Subject: New folding three-burner propane camping stove

Hello,

We sell to families who camp by car. They ask for a three-burner propane stove that cooks a full breakfast at once and then closes into its own box. We expect to sell 60,000 a year and can pay about 55 euros each, ex works.

It must take two 305 mm pans side by side, or one long griddle, heated evenly with no cold middle. We want at least 7 kW with everything lit, from 0 to 35 °C. Each burner must also turn down to a simmer and stay where it is set. It must light without matches.

It runs on the usual 465 g throw-away cylinder with the 1 in-20 neck (CGA 600).

People cook on open, windy sites, so shield the flames from the sides and the back in winds up to 10 m/s. The pan supports must carry 15 kg of pots. The cook also needs somewhere to put up to 2.5 kg down on either side.

Packed, it has to fit our shelf and a car boot: 710 x 530 x 140 mm at most, everything that sticks out included. It may weigh 10 kg without the cylinder, and is carried in one hand. Whatever connects the cylinder must travel inside.

Spills and insects block burners. The owner should be able to clear one at home with a simple hand tool, without opening any gas pipe.

Please send us a proposal.

Regards,
Purchasing, outdoor cooking

---

**Two large pans in a 710 mm box**

Three 305 mm pans abreast need 915 mm, so three equal burners in a row are out. The brief asks for two pans or one griddle. I put two round burners 316 mm apart, which leaves 11 mm between the pans, and a long burner between them for the griddle's middle. It is 186 mm wide and stands 23 mm clear of each round one.

Height is the tighter limit. With burners and grate on a flat top, this case, lid and guard would pack to about 173 mm. I sink the cooktop into a well 36 mm deep, and the stove closes at 20 mm of feet, 65 of case, 41 of lid and 11 of the guard on it: 137 mm.

**The lid and two panels make the wind shield**

A loose folding screen gets lost and gives no place for a plate. So the lid shields the back, and a hinged panel on each side does three jobs: raised it is a shield, let down it is a shelf, and folded it lies over the grate.

The lid opens to 101 degrees and its weight keeps it there with about 1.8 Nm. That is not enough. A 10 m/s wind presses about 60 Pa on 0.25 m², or 15 N, and at 200 mm from the hinge this makes 3 Nm. From behind, it would throw the lid onto the flames. So the cook draws the lid forward to about 81 degrees, where a catch on each side of it hooks into a keyhole in the raised panel, and lid and panels hold each other. The raised panels stand about 17 mm clear of the pans.

Let down, each panel bears on two screw heads in the case's side. I design it for 50 N, since a pan set down hard presses with about twice its 25 N. Halfway out, 87 mm from the pin, that pulls at the hinges with 50 x 87 / 20.5, or 212 N, and a pan at one end puts nearly all of it on one hinge curl. The sheet bends hardest where the curl's tab leaves the panel's wall, as the 50 N itself adds to the pull there. With a curl 29 mm wide round a 10 mm sleeve it would come to about 340 MPa and yield. So each is 32 mm wide, about all that an M4 x 45 screw can span with its nut, and lies round an 8 mm sleeve, which makes it 280, still over the 260 that 430 sheet is sure to bear. It rises 8.5 degrees outward, so a plate that slips moves toward the panel's raised inner wall.

**Sheet, weight and money**

Case and lid are the biggest pieces, and the price decides their material. Stainless would do, but it costs a good deal more per kilo, and these two weigh about 4 kg. I draw them from 0.8 mm mild steel and powder coat them; at 60,000 a year the dies pay. 1.0 mm sheet would add a quarter, 1 kg, and take the stove past its 10 kg. Stainless 430 goes where flames and spills are: cooktop (0.6 mm), burners (0.5 mm) and panels (1 mm). Drawing asks for sloped walls and generous corners, hence the bevels and corner radii of 78 and 80 mm.

The grate is 5 mm wire welded into eight 2 mm fins, chromed, and lifts out. Cast iron would be stiffer, but heavy. I design it for 200 N. Four channels, 10 mm deep, run under the fins' feet and stiffen the thin cooktop.

The stove is carried by a handle on the front, moulded in glass-filled nylon together with the control surrounds. I take 160 N for a jerk, about 1.75 times the weight. Four screws share it at 40 N each.

**Steady gas from a cylinder that warms and cools**

Propane stands at about 4.7 bar absolute at 0 °C and 12 at 35 °C. Fed straight from the cylinder, the flames would change by a factor of 2.6. One regulator for all three burners brings the gas to 105 kPa. Its diaphragm works on a mean diameter of 18 mm, 254 mm², so the gas pushes back with 27 N. With about 8 N from the valve core's own spring and the cylinder's pressure, the main spring must give 35 N. A screw sets it on gas. I expect 94 to 119 kPa between a hot and a freezing day.

The regulator screws onto the cylinder's neck. A bent steel tube joins it to the inlet in the right wall by a hand-tightened nut, so it comes off for packing. A valve core in the tube's nose shuts when it is pulled off.

The jets are bought: 0.40 mm for the round burners and 0.35 for the centre, 0.348 mm² in all. Choked propane at 206 kPa absolute passes about 555 kg/s per m²; times 0.85 for the jets and 50 MJ/kg, that is 8.2 kW. A round burner takes 3 kW. Its cap has 200 ports of 1.6 mm, 402 mm², so 7.4 W/mm².

**Simmering on a thread**

A plain plug cock goes from shut to full in a quarter turn, which is hard to set low. I use a needle with a 12 degree cone on an M6 x 0.5 thread: one turn opens a gap of 0.5 x sin 6°, or 0.05 mm. That ring, about 0.34 mm², is already 2.7 times the larger jet, so full flame comes at about one turn. The stop is at one and a half. Two O-rings seal the stem and, with the fine thread, hold the setting. All three valves share stem, seat and nut.

**A burner that pulls out**

Each jet sits in a brass holder that rises from the case's floor through the cooktop. The burner's mixer plugs into the same 10 mm bore, so jet and mixer stay in line. One set screw locks it above the cooktop. Slackened with a hexagon key, it lets the burner lift out and bares the jet, and no gas joint is opened.

A bought piezo igniter with three outlets feeds an electrode at each burner, over a 4 mm gap.

**Making the gas train and getting it in**

The fittings are turned from brass bar and the lines made from copper tube. Everything from inlet to jet holders is silver brazed in a jig. The valve seats are pressed in afterwards, so that the heat doesn't soften them. The finished train must enter a closed tub with valve necks through the front wall and the inlet through the side. The side hole is therefore a slot: the inlet goes out through it first, then the train slides forward 9 mm and the 8 mm necks enter their holes.

Feet and case hinges go on first, then the gas train, stems and nuts, and a leak test. Igniter, handle and knobs follow. The cooktop, with its electrodes, is lowered over the jet holders, and the burners are plugged in. Panels, lid, grate and regulator come last.

**Check against the brief**

The model that follows doesn't yet have the lid's stay, the guard's shorter groove and coating, the thicker panels, the regulator's clip and the marked warning called for below, and each of them holds up its release.

- Two 305 mm pans: met, 316 mm between centres. Even griddle heat: to be tested.
- 7 kW: 8.2 kW worked out at 21 °C, and about 7.8 expected on a hot day. Near 0 °C the small cylinder chills as its propane boils off: about 60 W from a store of 1.3 kJ/K, or 2.8 K a minute. Below about -29 °C it can't feed 7 kW, so this is missed after some ten minutes with a full cylinder, and sooner with a part-used one; the times are to be tested. Does the buyer need longer?
- Simmer: I expect about an eighth of full flame at 75 degrees of the knob; to be tested, as is whether it stays there.
- Cylinder: met, with a 1 in-20 socket, 9 mm of thread.
- Lighting: 4 mm gaps. With 200 N on the grate the well sinks and they close to an estimated 2.8 mm, which should still spark; to be tested.
- Wind: missed with both panels let down, as nothing then locks the lid. With the panels raised, lid and panels are hooked together, but a gap of roughly 15 to 40 mm stays between them at each rear corner; flames at 10 m/s are to be tested.
- 15 kg of pots and 2.5 kg a side: designed for 200 N and 50 N, to be tested. The panels' hinge curls are the most stressed place on the shelves, and at about 280 MPa they may yield. So the panels must be redrawn in 1.2 mm sheet, which brings them under 200 and adds 0.17 kg.
- Packed size: met by the model, 643 x 479 x 137 mm over inlet, hinges, handle and guard, where 710 x 530 x 140 is allowed; to be checked again with the lid's stay.
- Weight: about 9.3 kg estimated, which leaves 0.5 kg for the stay once the panels are thicker; to be confirmed on the scales. Carrying in one hand: the handle's opening is 29 mm deep, to be tried with large hands.
- Cylinder connection inside: meant to lie under the grate. Room for its bent arm is tight there and still to be tried, and nothing holds it, so it can rattle: it needs a clip.
- Clearing a burner: met, with one 2 mm hexagon key. It should be a long one, since the centre burner's screw lies about 64 mm in under the rim.
- 55 euros: not costed; parts, dies and labour have to be priced before release. Coated mild steel, one regulator and shared valve parts serve it.

Some weak spots remain. A panel can't be shield and shelf at once: can the buyer do without shelves in wind? With both let down nothing hooks the lid against the wind, so it needs a stay that locks it open by itself, good for well over 3 Nm. Where the stay pivots, how it folds into the shut box with 3 mm of height left, and how the cook frees it to hook or shut the lid are still to be worked out. There is no flame-failure device, so a flame that blows out must be noticed. Camping stoves are commonly sold without one, but the cook must be warned, and the buyer still has to be asked whether to add one. The warning is to be laser-marked on the cooktop's front rim, where it can't peel or burn off: cook outdoors only, stay by the flames, and in wind raise both panels and hook the lid. The regulator has no relief valve. Grit under its valve core could send full cylinder pressure to the flames, so the gas first passes a bought strainer with 0.05 mm gauze, pressed into the probe that opens the cylinder. I expect it to cost about 1 kPa; finer grit can still pass, and what then keeps the flames down must be worked out before release. A relief valve would blow propane out near the burners; instead, all that lies behind the core must stay tight at cylinder pressure, to be tested. The lid may reach about 105 °C behind the burners, an estimate to be measured with large pans on. That burns a hand, so a guard of 0.5 mm stainless 430, 472 x 200 mm and deburred all round, is riveted to its back. It stands off by 10 mm, and air can rise behind it. Per square metre and degree it takes up about 4.5 W from the lid and gives off 6 to the open air, so with the lid at 105 °C I expect some 57 °C on most of it at 21 °C, and 14 more on the hottest day. At 71 °C bare metal burns a hand in about a second, so the guard needs a coating, still to be worked out. But the guard also slows the lid's own cooling, and for every 10 degrees that the lid gains by this, the guard gains about 4. And the groove down its middle touches the lid: beside it the guard may reach about 90 °C and still burn a hand, so the groove must be cut back to a short foot round its rivet. All this is to be measured, and so is the bare lid round it.

design.py (build123d, millimetres) builds the pieces and their assembly, and ends with product, the parts list, where each made piece names the folder of its shop programs. Its other words: bodies: what moves as one, the first standing still; joins: how the copies of a body hold; joints: a tree, each at 0 in the pose drawn; after: joints that move first; holds_by: the pair that keeps a setting, or hand, or load; stops: copies that meet at the end of a range; springs: their two ends; cables: drawn only; order: each copy with the way it comes from, and how far; show: about six seconds of the product at work; comes_out: pulls right out; bends: pressed aside as the other moves; limbs: a latch, tab or flap that bends as part of its piece; carries: the load of its use; yearly: how many are made in a year; spec: the ratings, loads, sizes and flows of such a product; turn: leaves its place by turning. Part 1 of 3:

FILE: design.py
from math import acos, atan2, cos, degrees, pi, radians, sin, sqrt, tan

from build123d import *


SIDES = (-1, 1)
UP, DOWN = (Align.CENTER, Align.CENTER, Align.MIN), (Align.CENTER, Align.CENTER, Align.MAX)
SHEET, PANEL_T = 0.8, 1  # case and lid, and the wind panels
STRIP, STRIP_R = 1.5, 0.8  # brackets and straps, and the brackets' inside bend radius
RIVET_HOLE, PIN_HOLE, PIVOT_HOLE, M4_HOLE = 3.2, 4.2, 5.2, 4.3
WASHER_T, WAVE_T = 0.8, 0.5  # plain and wave washers M4

# Case and feet
CASE_W, CASE_D, CASE_H, CASE_R = 624, 390, 65, 78
BEVEL_W, BEVEL_H, LIP = 25, 23, 2.5
FOOT_L, FOOT_W, FOOT_H, FOOT_X, FOOT_Y = 60, 22, 20, 248, 140
FOOT_SCREW, FOOT_PEG, FOOT_WEB = 19, 38, 6  # from the foot's outer end, and the rubber under the screw's head
VENT_D, VENT_R = 20, 40  # air holes in the floor, round each jet
RIM_Z, FLOOR_Z = FOOT_H + CASE_H, FOOT_H + SHEET
WALL_X, WALL_Y = CASE_W / 2 - SHEET, CASE_D / 2 - SHEET
BRACKET_W, BRACKET_LEG, BRACKET_SHELF, BRACKET_HOLE = 20, 16, 13, 7.2
STRIKE_W, STRIKE_SHELF = 44, 5
BACKING_W, BACKING_LEG = 70, 37  # spreads a hinge's load over the rear wall
JIG_HOLE, SCREW_CORE = (BRACKET_LEG - 4, 3.3), 2.3  # locates a bracket in the die and the welding jig, and takes a stop screw

# Cooktop
TOP_W, TOP_D, TOP_R, TOP_T = 620, 386, 76, 0.6
WELL_W, WELL_D, WELL_R, WELL_H, WELL_SLOPE = 572, 308, 40, 36, 24
STAGE_R, STAGE_H, AIR_D, AIR_R = 49, 3.5, 21, 28
NOTCH_W, NOTCH_D = 44, 12
BEARER_L, BEARER_W, BEARER_H, BEARER_X = 240, 16, 10, (104, 212)  # channels under the grate's feet
TOP_Z = RIM_Z + TOP_T
WELL_Z = TOP_Z - WELL_H

# Lid, hinges, latch and catches
LID_W, LID_D, LID_H, LID_R, LID_OPEN = 632, 394, 41, 80, 101
LID_BEVEL_W, LID_BEVEL_H, LID_FILLET = 24, 20, 3
LID_Z = RIM_Z + 0.15  # shut, on two coats of paint
STEP_W, STEP_Y, STEP_H, STEP_ANGLE = 296, 100, 6, 59
RIB_L, RIB_W, RIB_H, RIB_Y, EMBOSS = 530, 13, 2.5, 80, 55
HINGE_X, HINGE_Y, HINGE_Z = 185, 206.5, 78
LEAF_T, LEAF_R, LEAF_W, LEAF_RIVETS, LEAF_STOP = 2, 1, 42, 26, 24
STRAP_W, STRAP_LEG, STRAP_TAIL = 80, 20, 17
LEAF_GAP, HINGE_PIN_D, HINGE_PIN_L, CLIP_GROOVE, CLIP_T = 0.5, 5, 50, 4, 0.7  # E-clips DIN 6799
CASE_RIVET_Z, LID_RIVET_Z = -10, 14.5  # from the pivots
SIDE_SCREW_Y = 69  # the rear rim screws go into the hinges' backings
RIM_SCREWS = [(s * x, y, s * turn % 360) for x, y, turn in ((61, BRACKET_HOLE - WALL_Y, 0), (WALL_X - BRACKET_HOLE, SIDE_SCREW_Y, 90), (HINGE_X, WALL_Y - BRACKET_HOLE, 180)) for s in SIDES]
LATCH_W, LATCH_T, LATCH_RIVETS, LATCH_BITE, LATCH_PAD = 38, 1.8, 20, 1.7, 12
LATCH_LEDGE = 4  # the thumb that presses the pad lifts the lid by it
WINDOW_W, WINDOW_H = LATCH_W + 1, LATCH_PAD + 1
CATCH_Y, CATCH_W, CATCH_T, CATCH_JOG, CATCH_OUT, CATCH_RIVETS, CATCH_RIVET_Z = 40, 18, 1, 5, 24, 9, 13
GUARD_X, GUARD_Y, GUARD_L, GUARD_T, GUARD_GAP, GUARD_FOOT, GUARD_FEET = 240, 85, 200, 0.5, 10, 12, 120  # keeps hands off the lid's hot back
GUARD_RIVETS = [(0, GUARD_Y - GUARD_FEET / 2), *[(s * (GUARD_X + 7), GUARD_Y + t * GUARD_FEET / 2) for s in SIDES for t in SIDES]]

# Wind panels, measured from their pins
PIVOT_X, PIVOT_Z, PIVOT_Y, PANEL_TILT = 301, 93.5, (-81, 110), 8.5
PANEL_L, PANEL_FRONT, PANEL_REAR, PANEL_R, PANEL_DROP, PANEL_TOP = 162, -115, 169, 30, 26, 2
PANEL_CORNER, PANEL_HOLES, PANEL_HOLE_D, KEY_X, KEY_Z = 48, [(60, 12), (27, -85)], 6, 147, -12
KNUCKLE_L, KNUCKLE_WRAP, SLEEVE_D, SLEEVE_L = 32, 245, 8, 33
LUG_W, LUG_T, WAVE_GAP = 12, 1.5, 0.8
LUG_FRONT = SLEEVE_L / 2 + WASHER_T + LUG_T
LUG_SPAN = 2 * LUG_FRONT + WAVE_GAP  # the screw presses a wave washer and two nylon washers on the sleeve: 0.2 Nm a lug at 120 N
PANEL_WALL, STOP_Y, STOP_Z = 12.5, (-81, 105), RIM_Z - JIG_HOLE[0]  # let down, the inner wall bears on two screw heads in the case's side

# Grate
BURNER_X, WIRE, RING_R, WAIST, WAIST_R, ROD_L, ROD_Y = 158, 5, 81, 44, 12, 500, 116
GRATE_H, FIN_T, FIN_ANGLE, FIN_SHIFT = 64.5, 2, 55.5, 9
HEEL_H, HEEL_W = 9, 7  # each fin's heel stands in the well, deeper than the shut lid lets the grate rise
WIRE_Z = WELL_Z + GRATE_H - WIRE / 2

# Burners
BURNER_T, BURNER_R, BURNER_RIM, CAP_H, CAP_SLOPE, PAN_H = 0.5, 42, 3.5, 9.5, 5, 4.5
LONG_W, LONG_D, LONG_R, LONG_SLOPE, LONG_PAN_H, LONG_RINGS = 186, 110, 6, 9, 6.5, (11, 22, 33)
HEM, HEM_R = 2.2, 0.7  # a pan's rim is rolled over its cap's flange
PORT_D, PORT_COUNT, PORT_ROWS = 1.6, 50, (0.24, 0.4, 0.56, 0.72)
LONG_PORT_COUNTS, LONG_PORT_ROWS = (32, 18), (0.35, 0.6)
MIXER_D, MIXER_L, MIXER_HEAD, MIXER_TOP, MIXER_PLAY = 10, 13.5, 14, 4, 0.1
THROAT, THROAT_Z, MOUTH_D, DIFFUSER_D = 5, -6, 9, 7.5  # draws 60 to 70 % of the air that the gas needs
BURNERS = [(-BURNER_X, WELL_Z + STAGE_H), (BURNER_X, WELL_Z + STAGE_H), (0, WELL_Z)]
ELECTRODES, ELECTRODE_PITCH = [(-BURNER_X, 57), (BURNER_X, 57), (102.5, -8)], 12  # each has its screw behind it

# Handle and controls
KNOB_Z, KNOB_X, INNER_X = 62, 193, 153
FASCIA_W, FASCIA_H, FASCIA_T, FASCIA_R, FASCIA_DROP = 432, 44, 11, 20, 2
ARM_W, BAR_W, BAR_H, BAR_OUT, GRIP_W, GRIP_OUT, HANDLE_T = 272, 238, 28, 53, 176, 29, 2.5
BOSSES = [(s * 136.5, t * 11) for s in SIDES for t in SIDES]
KNOB_H, KNOB_GAP, KNOB_T, KNOB_SEAT, FACE_T = 17, 2, 2, 8, 0.5
LARGE_KNOB, SMALL_KNOB = (36, 27.5, 1.6), (21, 16, 1)  # body, face, height of the grips
VALVES = [-KNOB_X, KNOB_X, INNER_X]

# Gas train
NECK_D, NECK_L, NECK_HOLE, BODY_W, GLAND_D = 12, 8, 12.3, 16, 8  # necks M12 x 1, on square bodies that a spanner holds
STEM_D, STEM_PITCH, STEM_FLAT, STEM_TURNS = 6, 0.5, 4.5, 1.5
VALVE_L, CHAMBER_L, CHAMBER_D, OUTLET_Z, CROSS_Z = 30, 16, 5.5, 14.5, 24
SEAT_MOUTH, SEAT_D, SEAT_ANGLE = 3, 2, 12  # the needle lies in a matching cone: a simmer at 75 degrees of the knob, half flame at 130, full from 360
POCKET_D, POCKET_PILOT, SEAT_L, SEAT_FIT = 5, 4.8, 5, 0.03  # the seat is pressed in after brazing, and so stays hard
FEED_D = 3  # from the manifold up to the seat
NUT_AF, NUT_H, NUT_DEEP, LOCK_T = 16, 11, 9.2, 1
MAIN_D, LINE_D, TUBE_WALL, BRAZE, SOCKET, WAY_D, TUBE_R, LINE_R, DIP = 6, 5, 0.8, 0.1, 4, 4, 12, 15, 20
HOLDER_D, HOLDER_H, HOLDER_PORT, JET_Z, AIR_HOLE, GRUB_Z = 16, 41, 12, 18.5, 5, -4  # one bore holds a jet and, 5 above it, the burner's mixer
INLET_Y, INLET_Z, INLET_W, INLET_L, INLET_NECK, INLET_PORT, INLET_SLOT, INLET_R = 95, 56, 20, 20, 15.5, 7, NECK_L + 1, 48
INLET_X, CROSS_Y, OUTLET_Y = WALL_X - STRIP, CROSS_Z - WALL_Y, OUTLET_Z - WALL_Y
CHANNEL_Y, CHANNEL_L, CHANNEL_W = 88, 62, RIM_Z - INLET_Z + INLET_W / 2 + 0.1 + STRIP  # doubles the wall at the inlet, which its lower flange keeps from turning
LINE_RUNS = [Vector(b - v, -OUTLET_Y) for v, (b, _) in zip(VALVES, BURNERS)]
POINT = 0.3  # depth of a drill's point, in diameters

# Regulator
REG_D, REG_L, REG_THREAD, ROOM_D, ROOM_H = 34, 42, 30, 22, 5  # the body is a hexagon
CGA_D, CGA_PITCH, CGA_THREAD, CGA_DEEP, CGA_RELIEF = 25.4, 1.27, 9, 12, 26  # cylinder socket CGA 600, 1 in-20 UNEF, undercut past the gasket's face
CORE_D, CORE_PITCH, CORE_HOLE, CORE_SEAT, CORE_THROAT, CORE_ANGLE = 5.3, 0.7, 4.6, 4.3, 3.9, 17  # valve core chamber 5V1, ISO 20562
CORE_THREAD, CORE_TAP, CORE_CONE, CORE_L, CORE_LIFT, CHECK_LIFT = 3, 4.1, 5.3, 11, 0.5, 1.5  # from the core's top
CORE_BRIDGE, CORE_WINDOW = (3.8, 1.8, 1.7), 0.9  # stands on the core's top: it guides the pin and takes the screwing tool
REG_PORT_Z, REG_PORT_DEEP, REG_WAY = 25, 8.5, 7
GASKET_D, GASKET_HOLE, GASKET_T, SQUEEZE = 23.8, 7.8, 2, 0.2  # its inner edge is squeezed by a fifth
DIAPHRAGM_T, BEAD_D, BEAD_CORD, BEAD_GAP, SLIP_T = 1, 26, 2.2, 1.7, 0.5  # the bead is squeezed by 23 %, under a ring on which the cap turns
CAP_TOP, TOWER_D, TOWER_TOP = 6, 17, 31
PLATE_D, PLATE_T, HUB_H, HUB_HOLE, HUB_FLOOR = 14, 1.2, 3, 5, 2.45  # the hub passes over the core's bridge, and its cone meets the pin
SPRING_D, SPRING_WIRE, SPRING_L, SPRING_FREE, SPRING_COILS = 9.6, 1.2, 16.2, 22.5, 6  # set to 105 kPa on a cylinder at 21 C, before the screw is locked
SPRING_SEAT = 1  # a washer M5 between spring and setting screw
ARM_D, ARM_WALL, ARM_R, ARM_THREAD = 8, 2, 20, 18  # thread M8 x 1, locked by a sealing nut on a flat of the body
ARM_CORNERS = [(59, 0, 0), (59, 125, -44), (83, 152, -4)]  # from the union, on which the arm swings up behind the shelf to take a cylinder
UNION_D, UNION_T, UNION_TURNS = 20, 2.5, 7


def strip(points, radii, t):
    """Section of a bent sheet: one face runs through the points, and the metal lies to its left."""
    with BuildSketch() as section:
        with BuildLine():
            FilletPolyline(*points, radius=radii)
            offset(amount=t, side=Side.LEFT)
        make_face()
    return section.sketch


def rounded(corners):
    """A flat outline from corners (x, y, radius)."""
    with BuildSketch() as outline:
        with BuildLine():
            FilletPolyline(*[c[:2] for c in corners], radius=[c[2] for c in corners], close=True)
        make_face()
    return outline.sketch


def spun(points, radii, t):
    """A round sheet form, from its section."""
    with BuildPart() as form:
        with BuildSketch(Plane.XZ):
            add(strip(points, radii, t))
        revolve(axis=Axis.Z)
    return form.part


def tub(w, d, r, points, radii, t):
    """A drawn tub with its floor: the section runs outward, its x measured from the rounded outline w by d."""
    inset, z = points[0]
    with BuildPart() as shell:
        with BuildSketch(Plane.XY.offset(z)) as floor:
            RectangleRounded(w + 2 * inset, d + 2 * inset, r + inset)
        extrude(amount=t)
        with BuildSketch(Plane.XZ):
            add(strip([(w / 2 + x, z) for x, z in points], radii, t))
        sweep(path=floor.face().outer_wire().moved(Pos(Z=z)))
    return shell.part


def turned(profile, across_flats=None, sides=6):
    """A round piece from its half section (diameter, z), out of hexagon or square bar if across_flats is given."""
    with BuildPart() as piece:
        with BuildSketch(Plane.XZ):
            Polygon(*[(d / 2, z) for d, z in profile])
        revolve(axis=Axis.Z)
        if across_flats:
            with BuildSketch():
                RegularPolygon(across_flats / 2, sides, major_radius=False, rotation=180 / sides - 90)
            extrude(amount=50, both=True, mode=Mode.INTERSECT)
    return piece.part


def drilled(holes):
    """What drills take out: each hole is (mouth, direction, diameter, depth), and ends in the drill's point."""
    return [Plane(at, z_dir=way) * turned([(0, 0), (d, 0), (d, deep), (0, deep + POINT * d)]) for at, way, d, deep in holes]


def pierced(holes):
    """What punches take out of a formed sheet: each hole is (middle, direction, diameter)."""
    return [Solid.make_cylinder(d / 2, 3, Plane(at, z_dir=way).offset(-1.5)) for at, way, d in holes]


def bent(points, d, wall, radius):
    """A tube bent through the points."""
    with BuildPart() as tube:
        with BuildLine() as path:
            FilletPolyline(*points, radius=radius) if len(points) > 2 else Line(*points)
        with BuildSketch(Plane(points[0], z_dir=Vector(points[1]) - Vector(points[0]))):
            Circle(d / 2)
            Circle(d / 2 - wall, mode=Mode.SUBTRACT)
        sweep(path=path.wire())
    return tube.part


def channel(ear, span, t, r, holes):
    """A U of strip, its back on z = 0 and its two ears (y, z, radius) span apart, with a pin hole (y, z, d) and rivet holes (x, y)."""
    outline, (*pin, d) = ear
    with BuildPart() as piece:
        with BuildSketch(Plane.XZ):
            add(strip([(-span / 2, 40), (-span / 2, 0), (span / 2, 0), (span / 2, 40)], r + t, t))
        extrude(amount=40, both=True)
        with BuildSketch(Plane.YZ):
            add(rounded(outline))
            with Locations(tuple(pin)):
                Circle(d / 2, mode=Mode.SUBTRACT)
        extrude(amount=span, both=True, mode=Mode.INTERSECT)
        for at in holes:
            with Locations(at):
                Hole(RIVET_HOLE / 2)
    return piece.part


X, Y, Z = (1, 0, 0), (0, 1, 0), (0, 0, 1)
FEET = [Location((s * FOOT_X, t * FOOT_Y, FOOT_H), (0, 0, 90 + s * 90)) for s in SIDES for t in SIDES]
CASE_HOLES = [
    *[((x, -WALL_Y, KNOB_Z - FOOT_H), Y, NECK_HOLE) for x in VALVES],
    ((-INNER_X, -WALL_Y, KNOB_Z - FOOT_H), Y, 18.3),
    *[((x, -WALL_Y, KNOB_Z - FOOT_H + z), Y, 5.2) for x, z in BOSSES],
    *[((s * WALL_X, y, STOP_Z - FOOT_H), X, 4.5) for s in SIDES for y in STOP_Y],
    *[((s * HINGE_X + t * LEAF_RIVETS / 2, WALL_Y, HINGE_Z + CASE_RIVET_Z - FOOT_H), Y, RIVET_HOLE) for s in SIDES for t in SIDES],
    *[((s * (FOOT_X - x), t * FOOT_Y, 0), Z, d) for s in SIDES for t in SIDES for x, d in ((FOOT_SCREW, 4.5), (FOOT_PEG, 6.2))],
    *[((x, 0, 0), Z, 5.5) for x, _ in BURNERS],  # wide, so that the jet holders find their holes in the cooktop
    *[((x + VENT_R * cos(radians(a)), VENT_R * sin(radians(a)), 0), Z, VENT_D) for x, _ in BURNERS for a in range(0, 360, 60)],
]


def case_shell(lip=LIP):
    section = [(-BEVEL_W - 10, 0), (-BEVEL_W, 0), (0, BEVEL_H), (0, CASE_H - SHEET), (lip, CASE_H - SHEET)]
    return tub(CASE_W, CASE_D, CASE_R, section, [8, 8, 2 * SHEET], SHEET)


def make_case():
    with BuildPart() as case:
        add(case_shell())
        add(pierced(CASE_HOLES), mode=Mode.SUBTRACT)
        with BuildSketch(Plane.YZ.offset(WALL_X)):  # the inlet slides forward in this slot as the valves enter their holes
            with Locations((INLET_Y + INLET_SLOT / 2, INLET_Z - FOOT_H)):
                SlotCenterToCenter(INLET_SLOT, NECK_HOLE)
        extrude(amount=2, both=True, mode=Mode.SUBTRACT)
    return case.part


def angle_piece(width, leg, shelf, holes):
    """An angle that is spot welded inside the case: its leg on y = 0, its shelf's top on z = 0. Holes: (x, along the shelf or down the leg if negative, d)."""
    with BuildPart() as angle:
        with BuildSketch(Plane.YZ):
            add(strip([(shelf, 0), (0, 0), (0, -leg)], STRIP_R + STRIP, STRIP))
        extrude(amount=width / 2, both=True)
        for x, s, d in holes:
            with Locations(Pos(x, s) if s > 0 else Plane.XZ * Pos(x, s)):
                Hole(d / 2)
    return angle.part


LEG_HOLE, SHELF_HOLE = (0, -JIG_HOLE[0], JIG_HOLE[1]), (0, BRACKET_HOLE, SCREW_CORE)
BACKING_HOLES = [*[(s * LEAF_RIVETS / 2, HINGE_Z + CASE_RIVET_Z - RIM_Z, RIVET_HOLE) for s in SIDES], SHELF_HOLE]


def make_rim_bracket():
    return angle_piece(BRACKET_W, BRACKET_LEG, BRACKET_SHELF, [LEG_HOLE, SHELF_HOLE])


def make_strike():
    return angle_piece(STRIKE_W, BRACKET_LEG, STRIKE_SHELF, [LEG_HOLE])


def make_hinge_backing():
    return angle_piece(BACKING_W, BACKING_LEG, BRACKET_SHELF, BACKING_HOLES)


# The inlet's bracket, x up the wall from its middle
CHANNEL_Z = RIM_Z - CHANNEL_W / 2
CHANNEL_EAR = [(-CHANNEL_L / 2, 0, 0), (CHANNEL_L / 2, 0, 0), (CHANNEL_L / 2, BRACKET_SHELF, 1), (-CHANNEL_L / 2, BRACKET_SHELF, 1)]
CHANNEL_SCREW = (SIDE_SCREW_Y - CHANNEL_Y, BRACKET_HOLE, SCREW_CORE)
CHANNEL_STOP, CHANNEL_SLOT = (STOP_Z - CHANNEL_Z, STOP_Y[1] - CHANNEL_Y), (INLET_Z - CHANNEL_Z, INLET_Y - CHANNEL_Y)


def make_inlet_bracket():
    with BuildPart() as bracket:
        add(channel((CHANNEL_EAR, CHANNEL_SCREW), CHANNEL_W, STRIP, STRIP_R, [CHANNEL_STOP]))
        with BuildSketch(Pos(*CHANNEL_SLOT) * Pos(Y=INLET_SLOT / 2)):
            SlotCenterToCenter(INLET_SLOT, NECK_HOLE, rotation=90)
        extrude(amount=STRIP, mode=Mode.SUBTRACT)
    return bracket.part


ELECTRODE_HOLES = [(0, 6), (ELECTRODE_PITCH, M4_HOLE)]
BEARER_HOLES = [((BEARER_L / 2 + ELECTRODES[2][1] + back, BEARER_X[0] - ELECTRODES[2][0]), d) for back, d in ELECTRODE_HOLES]  # the centre electrode stands over one of them


def make_bearer():
    w = BEARER_W / 2
    with BuildPart() as bearer:
        with BuildSketch(Plane.YZ):
            add(strip([(w, -BEARER_H), (w, 0), (-w, 0), (-w, -BEARER_H)], 2 * TOP_T, TOP_T))
        extrude(amount=BEARER_L)
        for at, d in BEARER_HOLES:
            with Locations(at):
                Hole(d / 2)
    return bearer.part


def make_foot():
    with BuildPart() as foot:
        with BuildSketch(Plane.XZ):
            add(rounded([(0, 0, 0), (3, -FOOT_H, 4), (13, -FOOT_H, 10), (FOOT_L, -1, 0), (FOOT_L, 0, 0)]))
        extrude(amount=FOOT_W / 2, both=True)
        with Locations((FOOT_PEG, 0)):
            Cylinder(3, 3, align=UP)  # keeps it from turning
        with Locations((FOOT_SCREW, 0, -FOOT_WEB)):
            Cylinder(4.75, FOOT_H, align=DOWN, mode=Mode.SUBTRACT)
            Hole(2.2)
    return foot.part

TOP_HOLES = [
    *[((x, y, 0), Z, 3.8) for x, y, _ in RIM_SCREWS],
    *[((x, 0, z - TOP_Z), Z, HOLDER_D + 0.5) for x, z in BURNERS],
    *[((x + AIR_R * cos(radians(a)), AIR_R * sin(radians(a)), z - TOP_Z), Z, AIR_D) for x, z in BURNERS[:2] for a in range(0, 360, 90)],
    *[((x, y + back, -WELL_H), Z, d) for x, y in ELECTRODES for back, d in ELECTRODE_HOLES],
]


def cooktop_shell(more=0):
    section = [(-WELL_SLOPE - 8, -WELL_H), (-WELL_SLOPE, -WELL_H), (0, 0), (4, 0)]
    with BuildPart() as shell:
        with BuildSketch():
            RectangleRounded(TOP_W + 2 * more, TOP_D + 2 * more, TOP_R + more)
            RectangleRounded(WELL_W + 8, WELL_D + 8, WELL_R + 4, mode=Mode.SUBTRACT)
        extrude(amount=TOP_T)
        add(tub(WELL_W, WELL_D, WELL_R, section, [10, 3], TOP_T))
        with Locations(*[(s * BURNER_X, 0, -WELL_H) for s in SIDES]):
            Hole(STAGE_R + 2)
            add(spun([(0, STAGE_H), (STAGE_R - 5, STAGE_H), (STAGE_R, 0), (STAGE_R + 2, 0)], 3, TOP_T))
    return shell.part


def make_cooktop():
    with BuildPart() as cooktop:
        add(cooktop_shell())
        add(pierced(TOP_HOLES), mode=Mode.SUBTRACT)
        with BuildSketch():
            with Locations((0, -TOP_D / 2)):  # for the latch
                add(rounded([(-NOTCH_W / 2 - 9, -1, 0), (NOTCH_W / 2 + 9, -1, 0), (NOTCH_W / 2, NOTCH_D, 4), (-NOTCH_W / 2, NOTCH_D, 4)]))
            with Locations(*[(s * TOP_W / 2, CATCH_Y) for s in SIDES]):  # for the catches
                RectangleRounded(2 * NOTCH_D, CATCH_W + 6, 4)
        extrude(amount=2, both=True, mode=Mode.SUBTRACT)
    return cooktop.part


BEVEL = atan2(LID_BEVEL_H, LID_BEVEL_W)
LATCH_SEAT = Plane((0, 10 - LID_D / 2, LID_H - LID_BEVEL_H + 10 * tan(BEVEL)), x_dir=X, z_dir=(0, -sin(BEVEL), cos(BEVEL)))
LID_HOLES = [
    *[(LATCH_SEAT.from_local_coords((s * LATCH_RIVETS / 2, 0)), LATCH_SEAT.z_dir, RIVET_HOLE) for s in SIDES],
    *[((s * LID_W / 2, CATCH_Y + t * CATCH_RIVETS / 2, CATCH_RIVET_Z), X, RIVET_HOLE) for s in SIDES for t in SIDES],
    *[((s * HINGE_X + t * LEAF_RIVETS / 2, LID_D / 2, HINGE_Z + LID_RIVET_Z - LID_Z), Y, RIVET_HOLE) for s in SIDES for t in SIDES],
]

def lid_form(skin, below=0):
    """The lid as a solid, skin under its outer face."""
    wall, run = LID_H - LID_BEVEL_H - skin * tan(pi / 4 - BEVEL / 2), 120 / tan(radians(STEP_ANGLE))
    above, grow = -Plane.XY.offset(LID_H - skin + 1), tan(radians(EMBOSS)) + skin * tan(radians(45 - EMBOSS / 2))
    with BuildPart() as form:
        with BuildSketch(Plane.XY.offset(-below)):
            RectangleRounded(LID_W - 2 * skin, LID_D - 2 * skin, LID_R - skin)
        extrude(amount=below + wall)
        extrude(form.faces().sort_by(Axis.Z)[-1], amount=LID_H - skin - wall, taper=90 - degrees(BEVEL))
        with BuildSketch(above):  # two trapezoid steps
            with PolarLocations(0, 2):
                add(rounded([(-STEP_W / 2, STEP_Y, 30), (STEP_W / 2, STEP_Y, 30), (STEP_W / 2 + run, STEP_Y + 120, 0), (-STEP_W / 2 - run, STEP_Y + 120, 0)]))
            offset(amount=grow, kind=Kind.INTERSECTION)
        extrude(amount=STEP_H + 1, taper=EMBOSS, mode=Mode.SUBTRACT)
        with BuildSketch(above):  # two ribs
            with Locations((0, RIB_Y), (0, -RIB_Y)):
                SlotOverall(RIB_L + 2 * grow, RIB_W + 2 * grow)
        extrude(amount=RIB_H + 1, taper=EMBOSS, mode=Mode.SUBTRACT)
        fillet([e for e in form.edges() if e.bounding_box().min.Z > 1], LID_FILLET)
    return form.part


def make_lid():
    with BuildPart() as lid:
        add(lid_form(0))
        add(lid_form(SHEET, 1), mode=Mode.SUBTRACT)
        add(pierced(LID_HOLES + [((x, y, LID_H), Z, RIVET_HOLE) for x, y in GUARD_RIVETS]), mode=Mode.SUBTRACT)
        with Locations((0, -LID_D / 2)):  # the latch's pad shows through here
            Box(WINDOW_W, 4, 2 * WINDOW_H, mode=Mode.SUBTRACT)
    return lid.part


# Ears of the hinge leaves, about the pin: (up along the wall, out from the wall, radius)
CASE_PIN, LID_PIN = HINGE_Y - CASE_D / 2, HINGE_Y - LID_D / 2 - STRIP
NOSE, LEAN = LID_PIN - LEAF_T, radians(LID_OPEN - 90)
STOP = (NOSE * cos(LEAN) - LEAF_STOP * sin(LEAN), CASE_PIN + NOSE * sin(LEAN) + LEAF_STOP * cos(LEAN))  # the lid's leaf lies down on this edge
CASE_EAR = [(-28, 0, 0), (-4, 0, 0), (-4, CASE_PIN - NOSE, 1), (NOSE / cos(LEAN) + NOSE * tan(LEAN), CASE_PIN - NOSE, NOSE), (*STOP, 1), (-7, STOP[1], 2), (-28, 8, 2)]
LID_EAR = [(8, 0, 0), (27, 0, 0), (27, 8, 2), (6, LID_PIN + 6, 5), (-6, LID_PIN + 6, 5), (-6, LEAF_T + LEAF_R, 5), (8, LEAF_T + LEAF_R, 0)]
LID_LEAF_W = LEAF_W + 2 * (LEAF_GAP + LEAF_T)
LUG_PIN = PIVOT_Z - TOP_Z
LUG_EAR = [(-LUG_W / 2, 0, 0), (LUG_W / 2, 0, 0), (LUG_W / 2, LUG_PIN + LUG_W / 2, 5.5), (-LUG_W / 2, LUG_PIN + LUG_W / 2, 5.5)]


def make_case_leaf():
    return channel((CASE_EAR, (0, CASE_PIN, PIVOT_HOLE)), LEAF_W, LEAF_T, LEAF_R, [(s * LEAF_RIVETS / 2, CASE_RIVET_Z) for s in SIDES])


def make_lid_leaf():
    return channel((LID_EAR, (0, LID_PIN, PIVOT_HOLE)), LID_LEAF_W, LEAF_T, LEAF_R, [(s * LEAF_RIVETS / 2, LID_RIVET_Z) for s in SIDES])


STRAP_Z = LID_H - LID_BEVEL_H
STRAP_HOLES = [(s * LEAF_RIVETS / 2, HINGE_Z + LID_RIVET_Z - LID_Z - STRAP_Z, RIVET_HOLE) for s in SIDES]


def make_lid_strap():
    """Spreads a hinge's load over the lid's rear wall and its bevel, which meet at the origin"""
    with BuildPart() as strap:
        with BuildSketch(Plane.YZ):
            add(strip([(-STRAP_TAIL * cos(BEVEL), STRAP_TAIL * sin(BEVEL)), (0, 0), (0, -STRAP_LEG)], LID_FILLET, STRIP))
        extrude(amount=STRAP_W / 2, both=True)
        with Locations(*[Plane.XZ * Pos(x, z) for x, z, _ in STRAP_HOLES]):
            Hole(RIVET_HOLE / 2)
    return strap.part


def make_lid_guard():
    """Stands off the lid's top on four feet and a groove down its middle; with the lid open, air rises behind it."""
    half = [(7, 0), (7, GUARD_GAP), (GUARD_X, GUARD_GAP), (GUARD_X, 0), (GUARD_X + GUARD_FOOT, 0)]
    with BuildPart() as guard:
        with BuildSketch(Plane.XZ):
            add(strip([(-x, z) for x, z in half[::-1]] + half, 1.5, GUARD_T))
        extrude(amount=GUARD_L / 2, both=True)
        with BuildSketch():
            RectangleRounded(2 * GUARD_X - 8, GUARD_L, 12)
            with Locations((0, GUARD_FEET / 2), (0, -GUARD_FEET / 2)):
                Rectangle(2 * (GUARD_X + GUARD_FOOT), 16)
        extrude(amount=20, both=True, mode=Mode.INTERSECT)
        with Locations(*[(x, y - GUARD_Y) for x, y in GUARD_RIVETS]):
            Hole(RIVET_HOLE / 2)
    return guard.part


def make_panel_lug():
    return channel((LUG_EAR, (0, LUG_PIN, PIN_HOLE)), LUG_SPAN, LUG_T, LUG_T, [(0, 0)])


LATCH_BASE = LATCH_SEAT.offset(-SHEET)
LATCH_HOOK = STRIKE_SHELF - WALL_Y + 0.5  # the front of its shank, just behind the strike


def latch_body():
    """The latch, in the lid's coordinates: a foot, a spring arm, a pad and a ledge for the thumb, and a hook with a ramp."""
    (_, y0, z0), (_, y1, z1) = [LATCH_BASE.from_local_coords((0, y)) for y in (5, -7)]
    pad, under, ledge = -LID_D / 2 - 2.5, -STRIP - 1, LATCH_PAD - 3
    with BuildPart() as latch:
        with BuildSketch(Plane.YZ):
            add(strip([(y0, z0), (y1, z1), (y1, LATCH_PAD + 1), (pad, LATCH_PAD - 1), (pad, 1), (LATCH_HOOK + LATCH_T, 1)], [2.5, 0.5, 2.5, 2.5], LATCH_T))
            add(rounded([(pad + 1, ledge, 0), (pad + 1, ledge + LATCH_T, 0), (pad - LATCH_LEDGE, ledge + LATCH_T, 0.7), (pad - LATCH_LEDGE, ledge, 0.7)]))
            Polygon((LATCH_HOOK, 2), (LATCH_HOOK, under), (LATCH_HOOK - 0.5 - LATCH_BITE, under), (LATCH_HOOK - 0.5 - LATCH_BITE, under - 0.6), (LATCH_HOOK + 0.5, -9), (LATCH_HOOK + LATCH_T, -9), (LATCH_HOOK + LATCH_T, 2))
        extrude(amount=LATCH_W / 2, both=True, taper=0.5)
        with Locations(LATCH_BASE * Pos(0, 1.5, -LATCH_T)):
            Box(1.2, 6, 2.6)  # rib between the rivets
    return latch.part


def make_latch():
    with BuildPart() as latch:
        add(latch_body())
        with Locations(*[LATCH_BASE * Pos(s * LATCH_RIVETS / 2, 0) for s in SIDES]):
            Cylinder(RIVET_HOLE / 2, 5, mode=Mode.SUBTRACT)
    return latch.part


# The catch from the lid's rim: its jog, and the T head that hooks in a panel's keyhole
CATCH_SECTION = [(19, 0), (7, 0), (7 - CATCH_JOG, CATCH_JOG), (-CATCH_OUT, CATCH_JOG)]
CATCH_HALF = [(19, CATCH_W / 2, 2), (9 - CATCH_OUT, CATCH_W / 2, 1), (9 - CATCH_OUT, 2.5, 0.8), (4 - CATCH_OUT, 2.5, 0.8), (4 - CATCH_OUT, 6, 1), (-CATCH_OUT, 6, 2)]


def make_catch():
    with BuildPart() as catch:
        with BuildSketch(Plane.XZ):
            add(strip(CATCH_SECTION[::-1], [CATCH_T, 2 * CATCH_T], CATCH_T))
        extrude(amount=CATCH_W, both=True)
        with BuildSketch():
            add(rounded(CATCH_HALF + [(x, -y, r) for x, y, r in CATCH_HALF[::-1]]))
            with Locations(*[(CATCH_RIVET_Z, s * CATCH_RIVETS / 2) for s in SIDES]):
                Circle(RIVET_HOLE / 2, mode=Mode.SUBTRACT)
        extrude(amount=10, both=True, mode=Mode.INTERSECT)
    return catch.part


KEYHOLE = [(KEY_X + x, KEY_Z + z, r) for x, z, r in ((-8, -4, 2), (8, -4, 2), (8, 3, 2), (3.5, 3, 1), (3.5, 9, 2), (-3.5, 9, 2), (-3.5, 3, 1), (-8, 3, 2))]


def knuckle(wrap):
    """Section of a panel's hinge tab, curled by wrap degrees round its sleeve; what is not yet curled hangs straight."""
    r, bend = SLEEVE_D / 2, SLEEVE_D / 2 - PANEL_TOP
    with BuildSketch() as section:
        with BuildLine():
            CenterArc((PANEL_WALL - bend, PANEL_TOP), bend, 0, 90)
            Line((PANEL_WALL - bend, r), (0, r))
            curl = CenterArc((0, 0), r, 90, wrap)
            if wrap < KNUCKLE_WRAP:
                PolarLine(curl @ 1, radians(KNUCKLE_WRAP - wrap) * (r + PANEL_T / 2), direction=curl % 1)
            offset(amount=PANEL_T, side=Side.RIGHT)
        make_face()
    return section.sketch


def panel_pan(rim=((0, PANEL_TOP),), radii=()):
    """The pan of which a wind panel is the rear inner corner."""
    w, d = 2 * PANEL_L + 60, 2 * (PANEL_REAR - PANEL_FRONT) + 60
    pan = tub(w, d, PANEL_R, [(-10, -PANEL_DROP - PANEL_T), (0, -PANEL_DROP - PANEL_T), *rim], [4, *radii], PANEL_T)
    return Pos(PANEL_WALL + w / 2, PANEL_REAR - d / 2) * pan


def make_right_panel(wrap=KNUCKLE_WRAP):
    front = PIVOT_Y[0] - KNUCKLE_L / 2
    with BuildPart() as panel:
        add(panel_pan())
        with BuildSketch():
            add(rounded([(0, PANEL_FRONT, 0), (PANEL_L, PANEL_FRONT, PANEL_CORNER), (PANEL_L, PANEL_REAR + 1, 0), (0, PANEL_REAR + 1, 0)]))
            with Locations(*PANEL_HOLES):
                Circle(PANEL_HOLE_D / 2, mode=Mode.SUBTRACT)
        extrude(amount=50, both=True, mode=Mode.INTERSECT)
        with BuildSketch(Plane.YZ):  # the inner wall runs out toward the front
            Polygon((front - 2, PANEL_TOP), (PANEL_FRONT, PANEL_TOP), (PANEL_FRONT, 5 - PANEL_DROP))
        extrude(amount=PANEL_WALL + 2, mode=Mode.SUBTRACT)
        with BuildSketch(Plane.XZ.offset(-PANEL_REAR)):
            add(rounded(KEYHOLE))
            Polygon((PANEL_L, 5 - PANEL_DROP), (PANEL_L, PANEL_TOP), (PANEL_L - 3, PANEL_TOP))
        extrude(amount=2, both=True, mode=Mode.SUBTRACT)
        with BuildSketch(*[Plane.XZ.offset(-y) for y in PIVOT_Y]):
            add(knuckle(wrap))
        extrude(amount=KNUCKLE_L / 2, both=True)
    return panel.part


def make_left_panel(wrap=KNUCKLE_WRAP):
    return mirror(make_right_panel(wrap), Plane.YZ)


WAIST_TURN = degrees(acos((WAIST + WAIST_R) / (RING_R + WAIST_R)))
WAIST_X = BURNER_X - (RING_R + WAIST_R) * sin(radians(WAIST_TURN))
BUTT = 0.2  # the loop's ends meet here, and are butt welded


def make_grate_loop():
    with BuildPart() as loop:
        with BuildLine() as path:
            edge = Line((BUTT / 2, WAIST), (WAIST_X, WAIST))
            for length in (2 * WAIST_X, WAIST_X - BUTT / 2):
                for radius, angle in ((WAIST_R, WAIST_TURN), (RING_R, -180 - 2 * WAIST_TURN), (WAIST_R, WAIST_TURN)):
                    edge = JernArc(edge @ 1, edge % 1, radius, angle)
                edge = PolarLine(edge @ 1, length, direction=edge % 1)
        with BuildSketch(Plane((BUTT / 2, WAIST, 0), z_dir=X)):
            Circle(WIRE / 2)
        sweep(path=path.wire())
    return loop.part


def make_grate_rod():
    return turned([(0, -ROD_L / 2), (WIRE - 1, -ROD_L / 2), (WIRE, 0.5 - ROD_L / 2), (WIRE, ROD_L / 2 - 0.5), (WIRE - 1, ROD_L / 2), (0, ROD_L / 2)])


def fin_outline(outer):
    """Corners (along, up from the well's floor, radius): nose, leg, heel, foot on the rim, ear, and seats for rod and loop."""
    a = radians(FIN_ANGLE)
    ring = sqrt(RING_R**2 - (FIN_SHIFT * sin(a)) ** 2) - FIN_SHIFT * cos(a)
    seats = [(ROD_Y / sin(a), WIRE / sin(a) + FIN_T / tan(a) + 0.2), (ring, WIRE + 0.6)]
    corners = [(29, GRATE_H, 2), (29, 59, 2), (73, 41, 8), (75, 0, 2), (84, 0, 2), (85, 49, 8), (125, 49, 15), (146, WELL_H - 1, 10)]
    heel, foot = (171, [(185, WELL_H, 1), (179, 61, 3)]) if outer else (177, [(195, WELL_H, 1), (192, 50, 3), (185, 53, 2), (183, 61, 3)])
    corners += [(heel - HEEL_W - 3, WELL_H - 2, 2), (heel - HEEL_W, WELL_H - HEEL_H, 2), (heel, WELL_H - HEEL_H, 1), (heel, WELL_H, 1), *foot]
    corners += [(165, 62, 3), (162, 51, 3), (151, 51, 3), (148, GRATE_H, 1)]
    for s, w in seats:
        corners += [(s + w / 2, GRATE_H, 1), (s + w / 2, GRATE_H - WIRE, 1), (s - w / 2, GRATE_H - WIRE, 1), (s - w / 2, GRATE_H, 1)]
    return corners


def fin(outer):
    with BuildPart() as plate:
        add(rounded(fin_outline(outer)))
        extrude(amount=FIN_T / 2, both=True)
    return plate.part


def make_outer_fin():
    return fin(True)


def make_inner_fin():
    return fin(False)


ROLLED = [(0, 0), (0, 3 * BURNER_T), (-HEM, 3 * BURNER_T)], [HEM_R, HEM_R]  # a pan's rim, from its outer edge: corners and radii


def round_pan_shell(rim, radii):
    return spun([(0, 0), (12, 0), (BURNER_R - BURNER_RIM - 2, PAN_H), *[(BURNER_R + x, PAN_H + z) for x, z in rim]], [2, 2, *radii], BURNER_T)


def long_pan_shell(rim, radii):
    dish = LONG_D / 2 - BURNER_RIM - 3
    with BuildPart() as pan:
        add(tub(LONG_W, LONG_D, LONG_R, [(x, LONG_PAN_H + z) for x, z in [(-BURNER_RIM, 0), *rim]], radii, BURNER_T))
        Hole(dish + 2)
        add(spun([(0, 0), (12, 0), (dish, LONG_PAN_H), (dish + 2, LONG_PAN_H)], 2, BURNER_T))
    return pan.part


def round_cap_shell(more=-HEM_R):
    foot, top = BURNER_R - BURNER_RIM, CAP_H - BURNER_T
    return spun([(0, top), (foot - CAP_SLOPE, top), (foot, 0), (BURNER_R + more, 0)], [2, 1.5], BURNER_T)


def long_cap_form(skin, more):
    """The long cap as a solid on its flange, skin under its outer face."""
    lean = atan2(LONG_SLOPE, CAP_H - BURNER_T)
    foot = BURNER_RIM + (skin - BURNER_T) * tan(pi / 4 - lean / 2)
    with BuildPart() as form:
        with BuildSketch(Plane.XY.offset(BURNER_T - skin)):
            Rectangle(LONG_W - 2 * foot, LONG_D - 2 * foot)
        extrude(amount=CAP_H - BURNER_T, taper=degrees(lean))
        fillet([e for e in form.edges() if e.bounding_box().size.Z > 1], 3 - skin)
        fillet(form.edges().group_by(Axis.Z)[-1], 2 - skin)
        with BuildSketch(Plane.XY.offset(BURNER_T - skin)):
            RectangleRounded(LONG_W + 2 * more, LONG_D + 2 * more, LONG_R + more)
        extrude(amount=-BURNER_T)
        fillet(form.faces().filter_by(Axis.Z).sort_by(Axis.Z)[1].inner_wires()[0].edges(), 1 + skin)
    return form.part


def long_cap_shell(more=-HEM_R):
    top, rings = CAP_H - BURNER_T, LONG_RINGS[-1] + 5
    beads = [(r + x, top + z) for r in LONG_RINGS for x, z in ((-3.5, 0), (0, 1.5), (3.5, 0))]
    with BuildPart() as cap:
        add(long_cap_form(0, more))
        add(long_cap_form(BURNER_T, more), mode=Mode.SUBTRACT)
        Hole(rings)
        add(spun([(0, top), *beads, (rings, top)], 2, BURNER_T))
    return cap.part


def port(x, y, angle, row, slope):
    """A port in a cap's sloping wall, above the point x, y of its foot, looking out at angle."""
    out, rise = Vector(cos(radians(angle)), sin(radians(angle))), CAP_H - BURNER_T
    return (Vector(x, y, row * rise) - out * row * slope), (out * rise + Vector(0, 0, slope)).normalized(), PORT_D


FOOT_LINE = LONG_W / 2 - BURNER_RIM, LONG_D / 2 - BURNER_RIM


def row_of(side, shift):
    """Places between the hips on a long (0) or short (1) side of the long cap; the upper row is shifted by half a pitch."""
    half, count = FOOT_LINE[side] - LONG_PORT_ROWS[shift] * LONG_SLOPE, LONG_PORT_COUNTS[side]
    return [half * ((2 * k + shift) / count - 1) for k in range(1 - shift, count)]


PAN_HOLES = [((0, 0, 0), Z, MIXER_D)]
ROUND_PORTS = [port((BURNER_R - BURNER_RIM) * cos(radians(a)), (BURNER_R - BURNER_RIM) * sin(radians(a)), a, row, CAP_SLOPE) for k, row in enumerate(PORT_ROWS) for a in [(n + k / 2) * 360 / PORT_COUNT for n in range(PORT_COUNT)]]
LONG_PORTS = [port(x, s * FOOT_LINE[1], s * 90, row, LONG_SLOPE) for k, row in enumerate(LONG_PORT_ROWS) for s in SIDES for x in row_of(0, k)]
LONG_PORTS += [port(s * FOOT_LINE[0], y, 90 - s * 90, row, LONG_SLOPE) for k, row in enumerate(LONG_PORT_ROWS) for s in SIDES for y in row_of(1, k)]
LONG_PORTS += [port(s * FOOT_LINE[0], t * FOOT_LINE[1], t * (90 - s * 45), LONG_PORT_ROWS[0], sqrt(2) * LONG_SLOPE) for s in SIDES for t in SIDES]


def holed(shell, cutters):
    with BuildPart() as piece:
        add(shell)
        add(cutters, mode=Mode.SUBTRACT)
    return piece.part


def make_round_pan(rim=ROLLED):
    return holed(round_pan_shell(*rim), pierced(PAN_HOLES))


def make_round_cap():
    return holed(round_cap_shell(), pierced(ROUND_PORTS))


def make_long_pan(rim=ROLLED):
    return holed(long_pan_shell(*rim), pierced(PAN_HOLES))


def make_long_cap():
    return holed(long_cap_shell(), pierced(LONG_PORTS))


def neck(length, d=NECK_D, pitch=1, relief=False):
    """A threaded end from its shoulder at z = 0, as (diameter, z). Without a relief, its plain root centres it in a sheet."""
    root = d - 1.4 * pitch
    return [*([(root, 0), (root, 1.5), (d, 1.5)] if relief else [(d, 0)]), (d, length - 0.7 * pitch), (root, length)]


SPIGOT_D, GRUB_GROOVE, GRUB_W = MIXER_D - MIXER_PLAY, 9, 4.2

def make_mixer():
    """Brazed into a burner's pan, whose underside is z = 0; it plugs into the jet holder, and a set screw locks it."""
    groove = [(SPIGOT_D, GRUB_Z - GRUB_W / 2), (GRUB_GROOVE, GRUB_Z - GRUB_W / 2), (GRUB_GROOVE, GRUB_Z + GRUB_W / 2), (SPIGOT_D, GRUB_Z + GRUB_W / 2)]
    venturi = [(DIFFUSER_D, MIXER_TOP), (THROAT, THROAT_Z), (THROAT, (MOUTH_D - THROAT) / 2 - MIXER_L), (MOUTH_D, -MIXER_L)]
    return turned([(SPIGOT_D - 0.4, -MIXER_L), (SPIGOT_D, 0.5 - MIXER_L), *groove, (SPIGOT_D, BURNER_T), (MIXER_HEAD, BURNER_T), (MIXER_HEAD, MIXER_TOP), *venturi])


# Jet holders, needle valves and inlet
JET_TAP, JET_DRILL, HOLDER_TAP, HOLDER_DRILL = JET_Z - 5.5, JET_Z - 7.5, 6, 7.5  # M5 for the jet, M4 for the screw through the floor
HOLDER_HOLES = [
    ((HOLDER_D / 2, 0, HOLDER_PORT), (-1, 0, 0), LINE_D + BRAZE, SOCKET), ((HOLDER_D / 2, 0, HOLDER_PORT), (-1, 0, 0), 3.3, HOLDER_D / 2 - 1),
    *[(Vector(0, 0, JET_Z + 3.5) - Vector(way) * HOLDER_D / 2, way, AIR_HOLE, HOLDER_D) for way in (X, Y)],
]
GRUB = (-HOLDER_D / 2, 0, HOLDER_H + GRUB_Z), X


def make_jet_holder():
    screw = [(0, HOLDER_DRILL + POINT * 3.3), (3.3, HOLDER_DRILL), (3.3, HOLDER_TAP), (4, HOLDER_TAP), (4, 0)]
    outside = [(HOLDER_D - 1, 0), (HOLDER_D, 0.5), (HOLDER_D, HOLDER_H - 0.5), (HOLDER_D - 1, HOLDER_H)]
    bore = [(MIXER_D + 1, HOLDER_H), (MIXER_D, HOLDER_H - 0.5), (MIXER_D, JET_Z), (5, JET_Z), (5, JET_TAP), (4.2, JET_TAP), (4.2, JET_DRILL), (0, JET_DRILL - POINT * 4.2)]
    return holed(turned(screw + outside + bore), drilled([*HOLDER_HOLES, (*GRUB, 4, 4)]))


GLAND_FLOOR, VALVE_THREAD, SEAT_Z = -2, -11.5, -CHAMBER_L - POINT * (CHAMBER_D - POCKET_D)
POCKET_Z = SEAT_Z - SEAT_L


def on_seat(d):
    """The point of the seat's cone at diameter d."""
    return d, SEAT_Z + (d - SEAT_MOUTH) / 2 / tan(radians(SEAT_ANGLE / 2))


def square_end(w, z):
    """The inner end of a body of square bar, its corners chamfered."""
    return [(0, z), (w, z), (1.5 * w, z + w / 8)]


def valve_holes(through):
    """Sockets for the burner's line and the manifold, and the ways behind them."""
    r = BODY_W / 2
    holes = [((0, -r, -OUTLET_Z), Y, LINE_D + BRAZE, SOCKET), ((0, -r, -OUTLET_Z), Y, 2.5, r - 1)]
    holes += [((s * r, 0, -CROSS_Z), (-s, 0, 0), MAIN_D + BRAZE, SOCKET) for s in SIDES if through or s > 0]
    return holes + [((r, 0, -CROSS_Z), (-1, 0, 0), WAY_D, 2 * r - SOCKET if through else r + 2)]

def make_valve_body(through=True):
    outside = [*square_end(BODY_W, -VALVE_L), (1.5 * BODY_W, 0), *neck(NECK_L)]
    gland = [(GLAND_D + 0.8, NECK_L), (GLAND_D, NECK_L - 0.8), (GLAND_D, GLAND_FLOOR), (STEM_D, GLAND_FLOOR), (STEM_D, VALVE_THREAD)]
    pocket = [(CHAMBER_D, VALVE_THREAD), (CHAMBER_D, -CHAMBER_L), (POCKET_D, SEAT_Z), (POCKET_D, POCKET_Z + 0.6), (POCKET_PILOT, POCKET_Z + 0.6), (POCKET_PILOT, POCKET_Z)]
    way = [(FEED_D, POCKET_Z), (FEED_D, -CROSS_Z), (0, -CROSS_Z - POINT * FEED_D)]
    return holed(turned(outside + gland + pocket + way, BODY_W, 4), drilled(valve_holes(through)))


def make_end_valve_body():
    return make_valve_body(False)


SEAT_OUTSIDE = [(POCKET_PILOT - 0.4, POCKET_Z), (POCKET_D + SEAT_FIT, POCKET_Z + 1.2), (POCKET_D + SEAT_FIT, SEAT_Z)]


def make_valve_seat():
    return turned([*SEAT_OUTSIDE, on_seat(SEAT_MOUTH), on_seat(SEAT_D), (SEAT_D, POCKET_Z)])


RING_GROOVE, RING_W, PISTON_D = GLAND_D - 2.3, 2, GLAND_D - 0.08  # for an O-ring 5.5 x 1.5
NEEDLE_D = 3.6
NEEDLE = [on_seat(SEAT_D + 0.1), on_seat(NEEDLE_D)]
STEM_RINGS, STEM_THREAD, PISTON_Z, STEM_KNURL = (1.4, 4.7), (-9.5, -3), GLAND_FLOOR + 1.2, 7  # two rings drag with 0.14 Nm; the spindle's end is knurled, and bites in the knob
STEM_COLLAR = SHEET + LOCK_T + NUT_DEEP - STEM_TURNS * STEM_PITCH  # meets the cap nut when the valve is wide open
KNOB_BACK = SHEET + FASCIA_T + KNOB_GAP
STEM_END = KNOB_BACK + KNOB_H - FACE_T - KNOB_T


def ring_groove(z):
    return [(PISTON_D, z - RING_W / 2), (RING_GROOVE, z - RING_W / 2), (RING_GROOVE, z + RING_W / 2), (PISTON_D, z + RING_W / 2)]


def make_valve_stem():
    root, (low, high) = STEM_D - 1.4 * STEM_PITCH, STEM_THREAD
    thread = [(NEEDLE_D, low), (root, low), (STEM_D, low + 0.5), (STEM_D, high), (root, high), (root, PISTON_Z)]
    piston = [(PISTON_D, PISTON_Z), *ring_groove(STEM_RINGS[0]), *ring_groove(STEM_RINGS[1]), (PISTON_D, STEM_COLLAR)]
    with BuildPart() as stem:
        add(turned([(0, NEEDLE[0][1]), *NEEDLE, *thread, *piston, (STEM_D, STEM_COLLAR), (STEM_D, STEM_END - 0.5), (STEM_D - 1, STEM_END), (0, STEM_END)]))
        with Locations((0, STEM_FLAT, KNOB_BACK - 0.5)):  # 6 mm D-shaft
            Box(STEM_D, STEM_D, KNOB_H, align=UP, mode=Mode.SUBTRACT)
    return stem.part


NUT_THREAD, NUT_HOLE = NUT_DEEP - 1.5, STEM_D + 0.5


def make_cap_nut():
    outside = [(NUT_AF - 0.4, 0), (NUT_AF + 3, 1), (NUT_AF + 3, NUT_H - 1), (NUT_AF - 0.4, NUT_H)]
    return turned(outside + [(NUT_HOLE, NUT_H), (NUT_HOLE, NUT_DEEP), (NECK_D - 1, NUT_DEEP), (NECK_D - 1, NUT_THREAD), (NECK_D, NUT_THREAD), (NECK_D, 0)], NUT_AF)


# The nose holds a second valve core, which a pin in the inlet opens after the O-ring has sealed
CORE_END, CORE_PIN = CORE_CONE + (CORE_SEAT - CORE_THROAT) / 2 / tan(radians(CORE_ANGLE / 2)), ROOM_H - HUB_FLOOR + POINT * (HUB_HOLE - 1)
CORE_CHAMBER = [(CORE_D, CORE_TAP), (CORE_HOLE, CORE_TAP), (CORE_HOLE, CORE_CONE - 0.1), (CORE_SEAT, CORE_CONE), (CORE_THROAT, CORE_END)]  # (diameter, depth)
NOSE_D, NOSE_L, NOSE_COLLAR, NOSE_RING, NOSE_SOCKET, NOSE_CORE = 10.8, 17, 9, -5, 7, -12.5
INLET_FLOOR, INLET_SHOULDER, LIFTER_D, LIFTER_L = -INLET_PORT - WAY_D / 2 - 0.5, 18, 3, 16  # the bore runs on past the nose, and the manifold's way opens in its side
LIFTER_Z, LIFTER_HOLE = INLET_NECK + NOSE_CORE - CORE_PIN - CORE_LIFT + CHECK_LIFT - LIFTER_L, LIFTER_D - 0.02
INLET_HOLES = [((INLET_W / 2, 0, -INLET_PORT), (-1, 0, 0), d, deep) for d, deep in ((MAIN_D + BRAZE, SOCKET), (WAY_D, INLET_W / 2 - 2))]


def make_inlet():
    outside = [*square_end(INLET_W, -INLET_L), (1.5 * INLET_W, -1), (INLET_SHOULDER, -1), (INLET_SHOULDER, 0), *neck(INLET_NECK)]
    inside = [(GLAND_D + 0.8, INLET_NECK), (GLAND_D, INLET_NECK - 0.8), (GLAND_D, INLET_FLOOR), (LIFTER_HOLE, INLET_FLOOR), (LIFTER_HOLE, LIFTER_Z)]
    pilot = [(LIFTER_D - 0.2, LIFTER_Z), (LIFTER_D - 0.2, LIFTER_Z - 0.8), (0, LIFTER_Z - 0.8 - POINT * (LIFTER_D - 0.2))]
    return holed(turned(outside + inside + pilot, INLET_W, 4), drilled(INLET_HOLES))
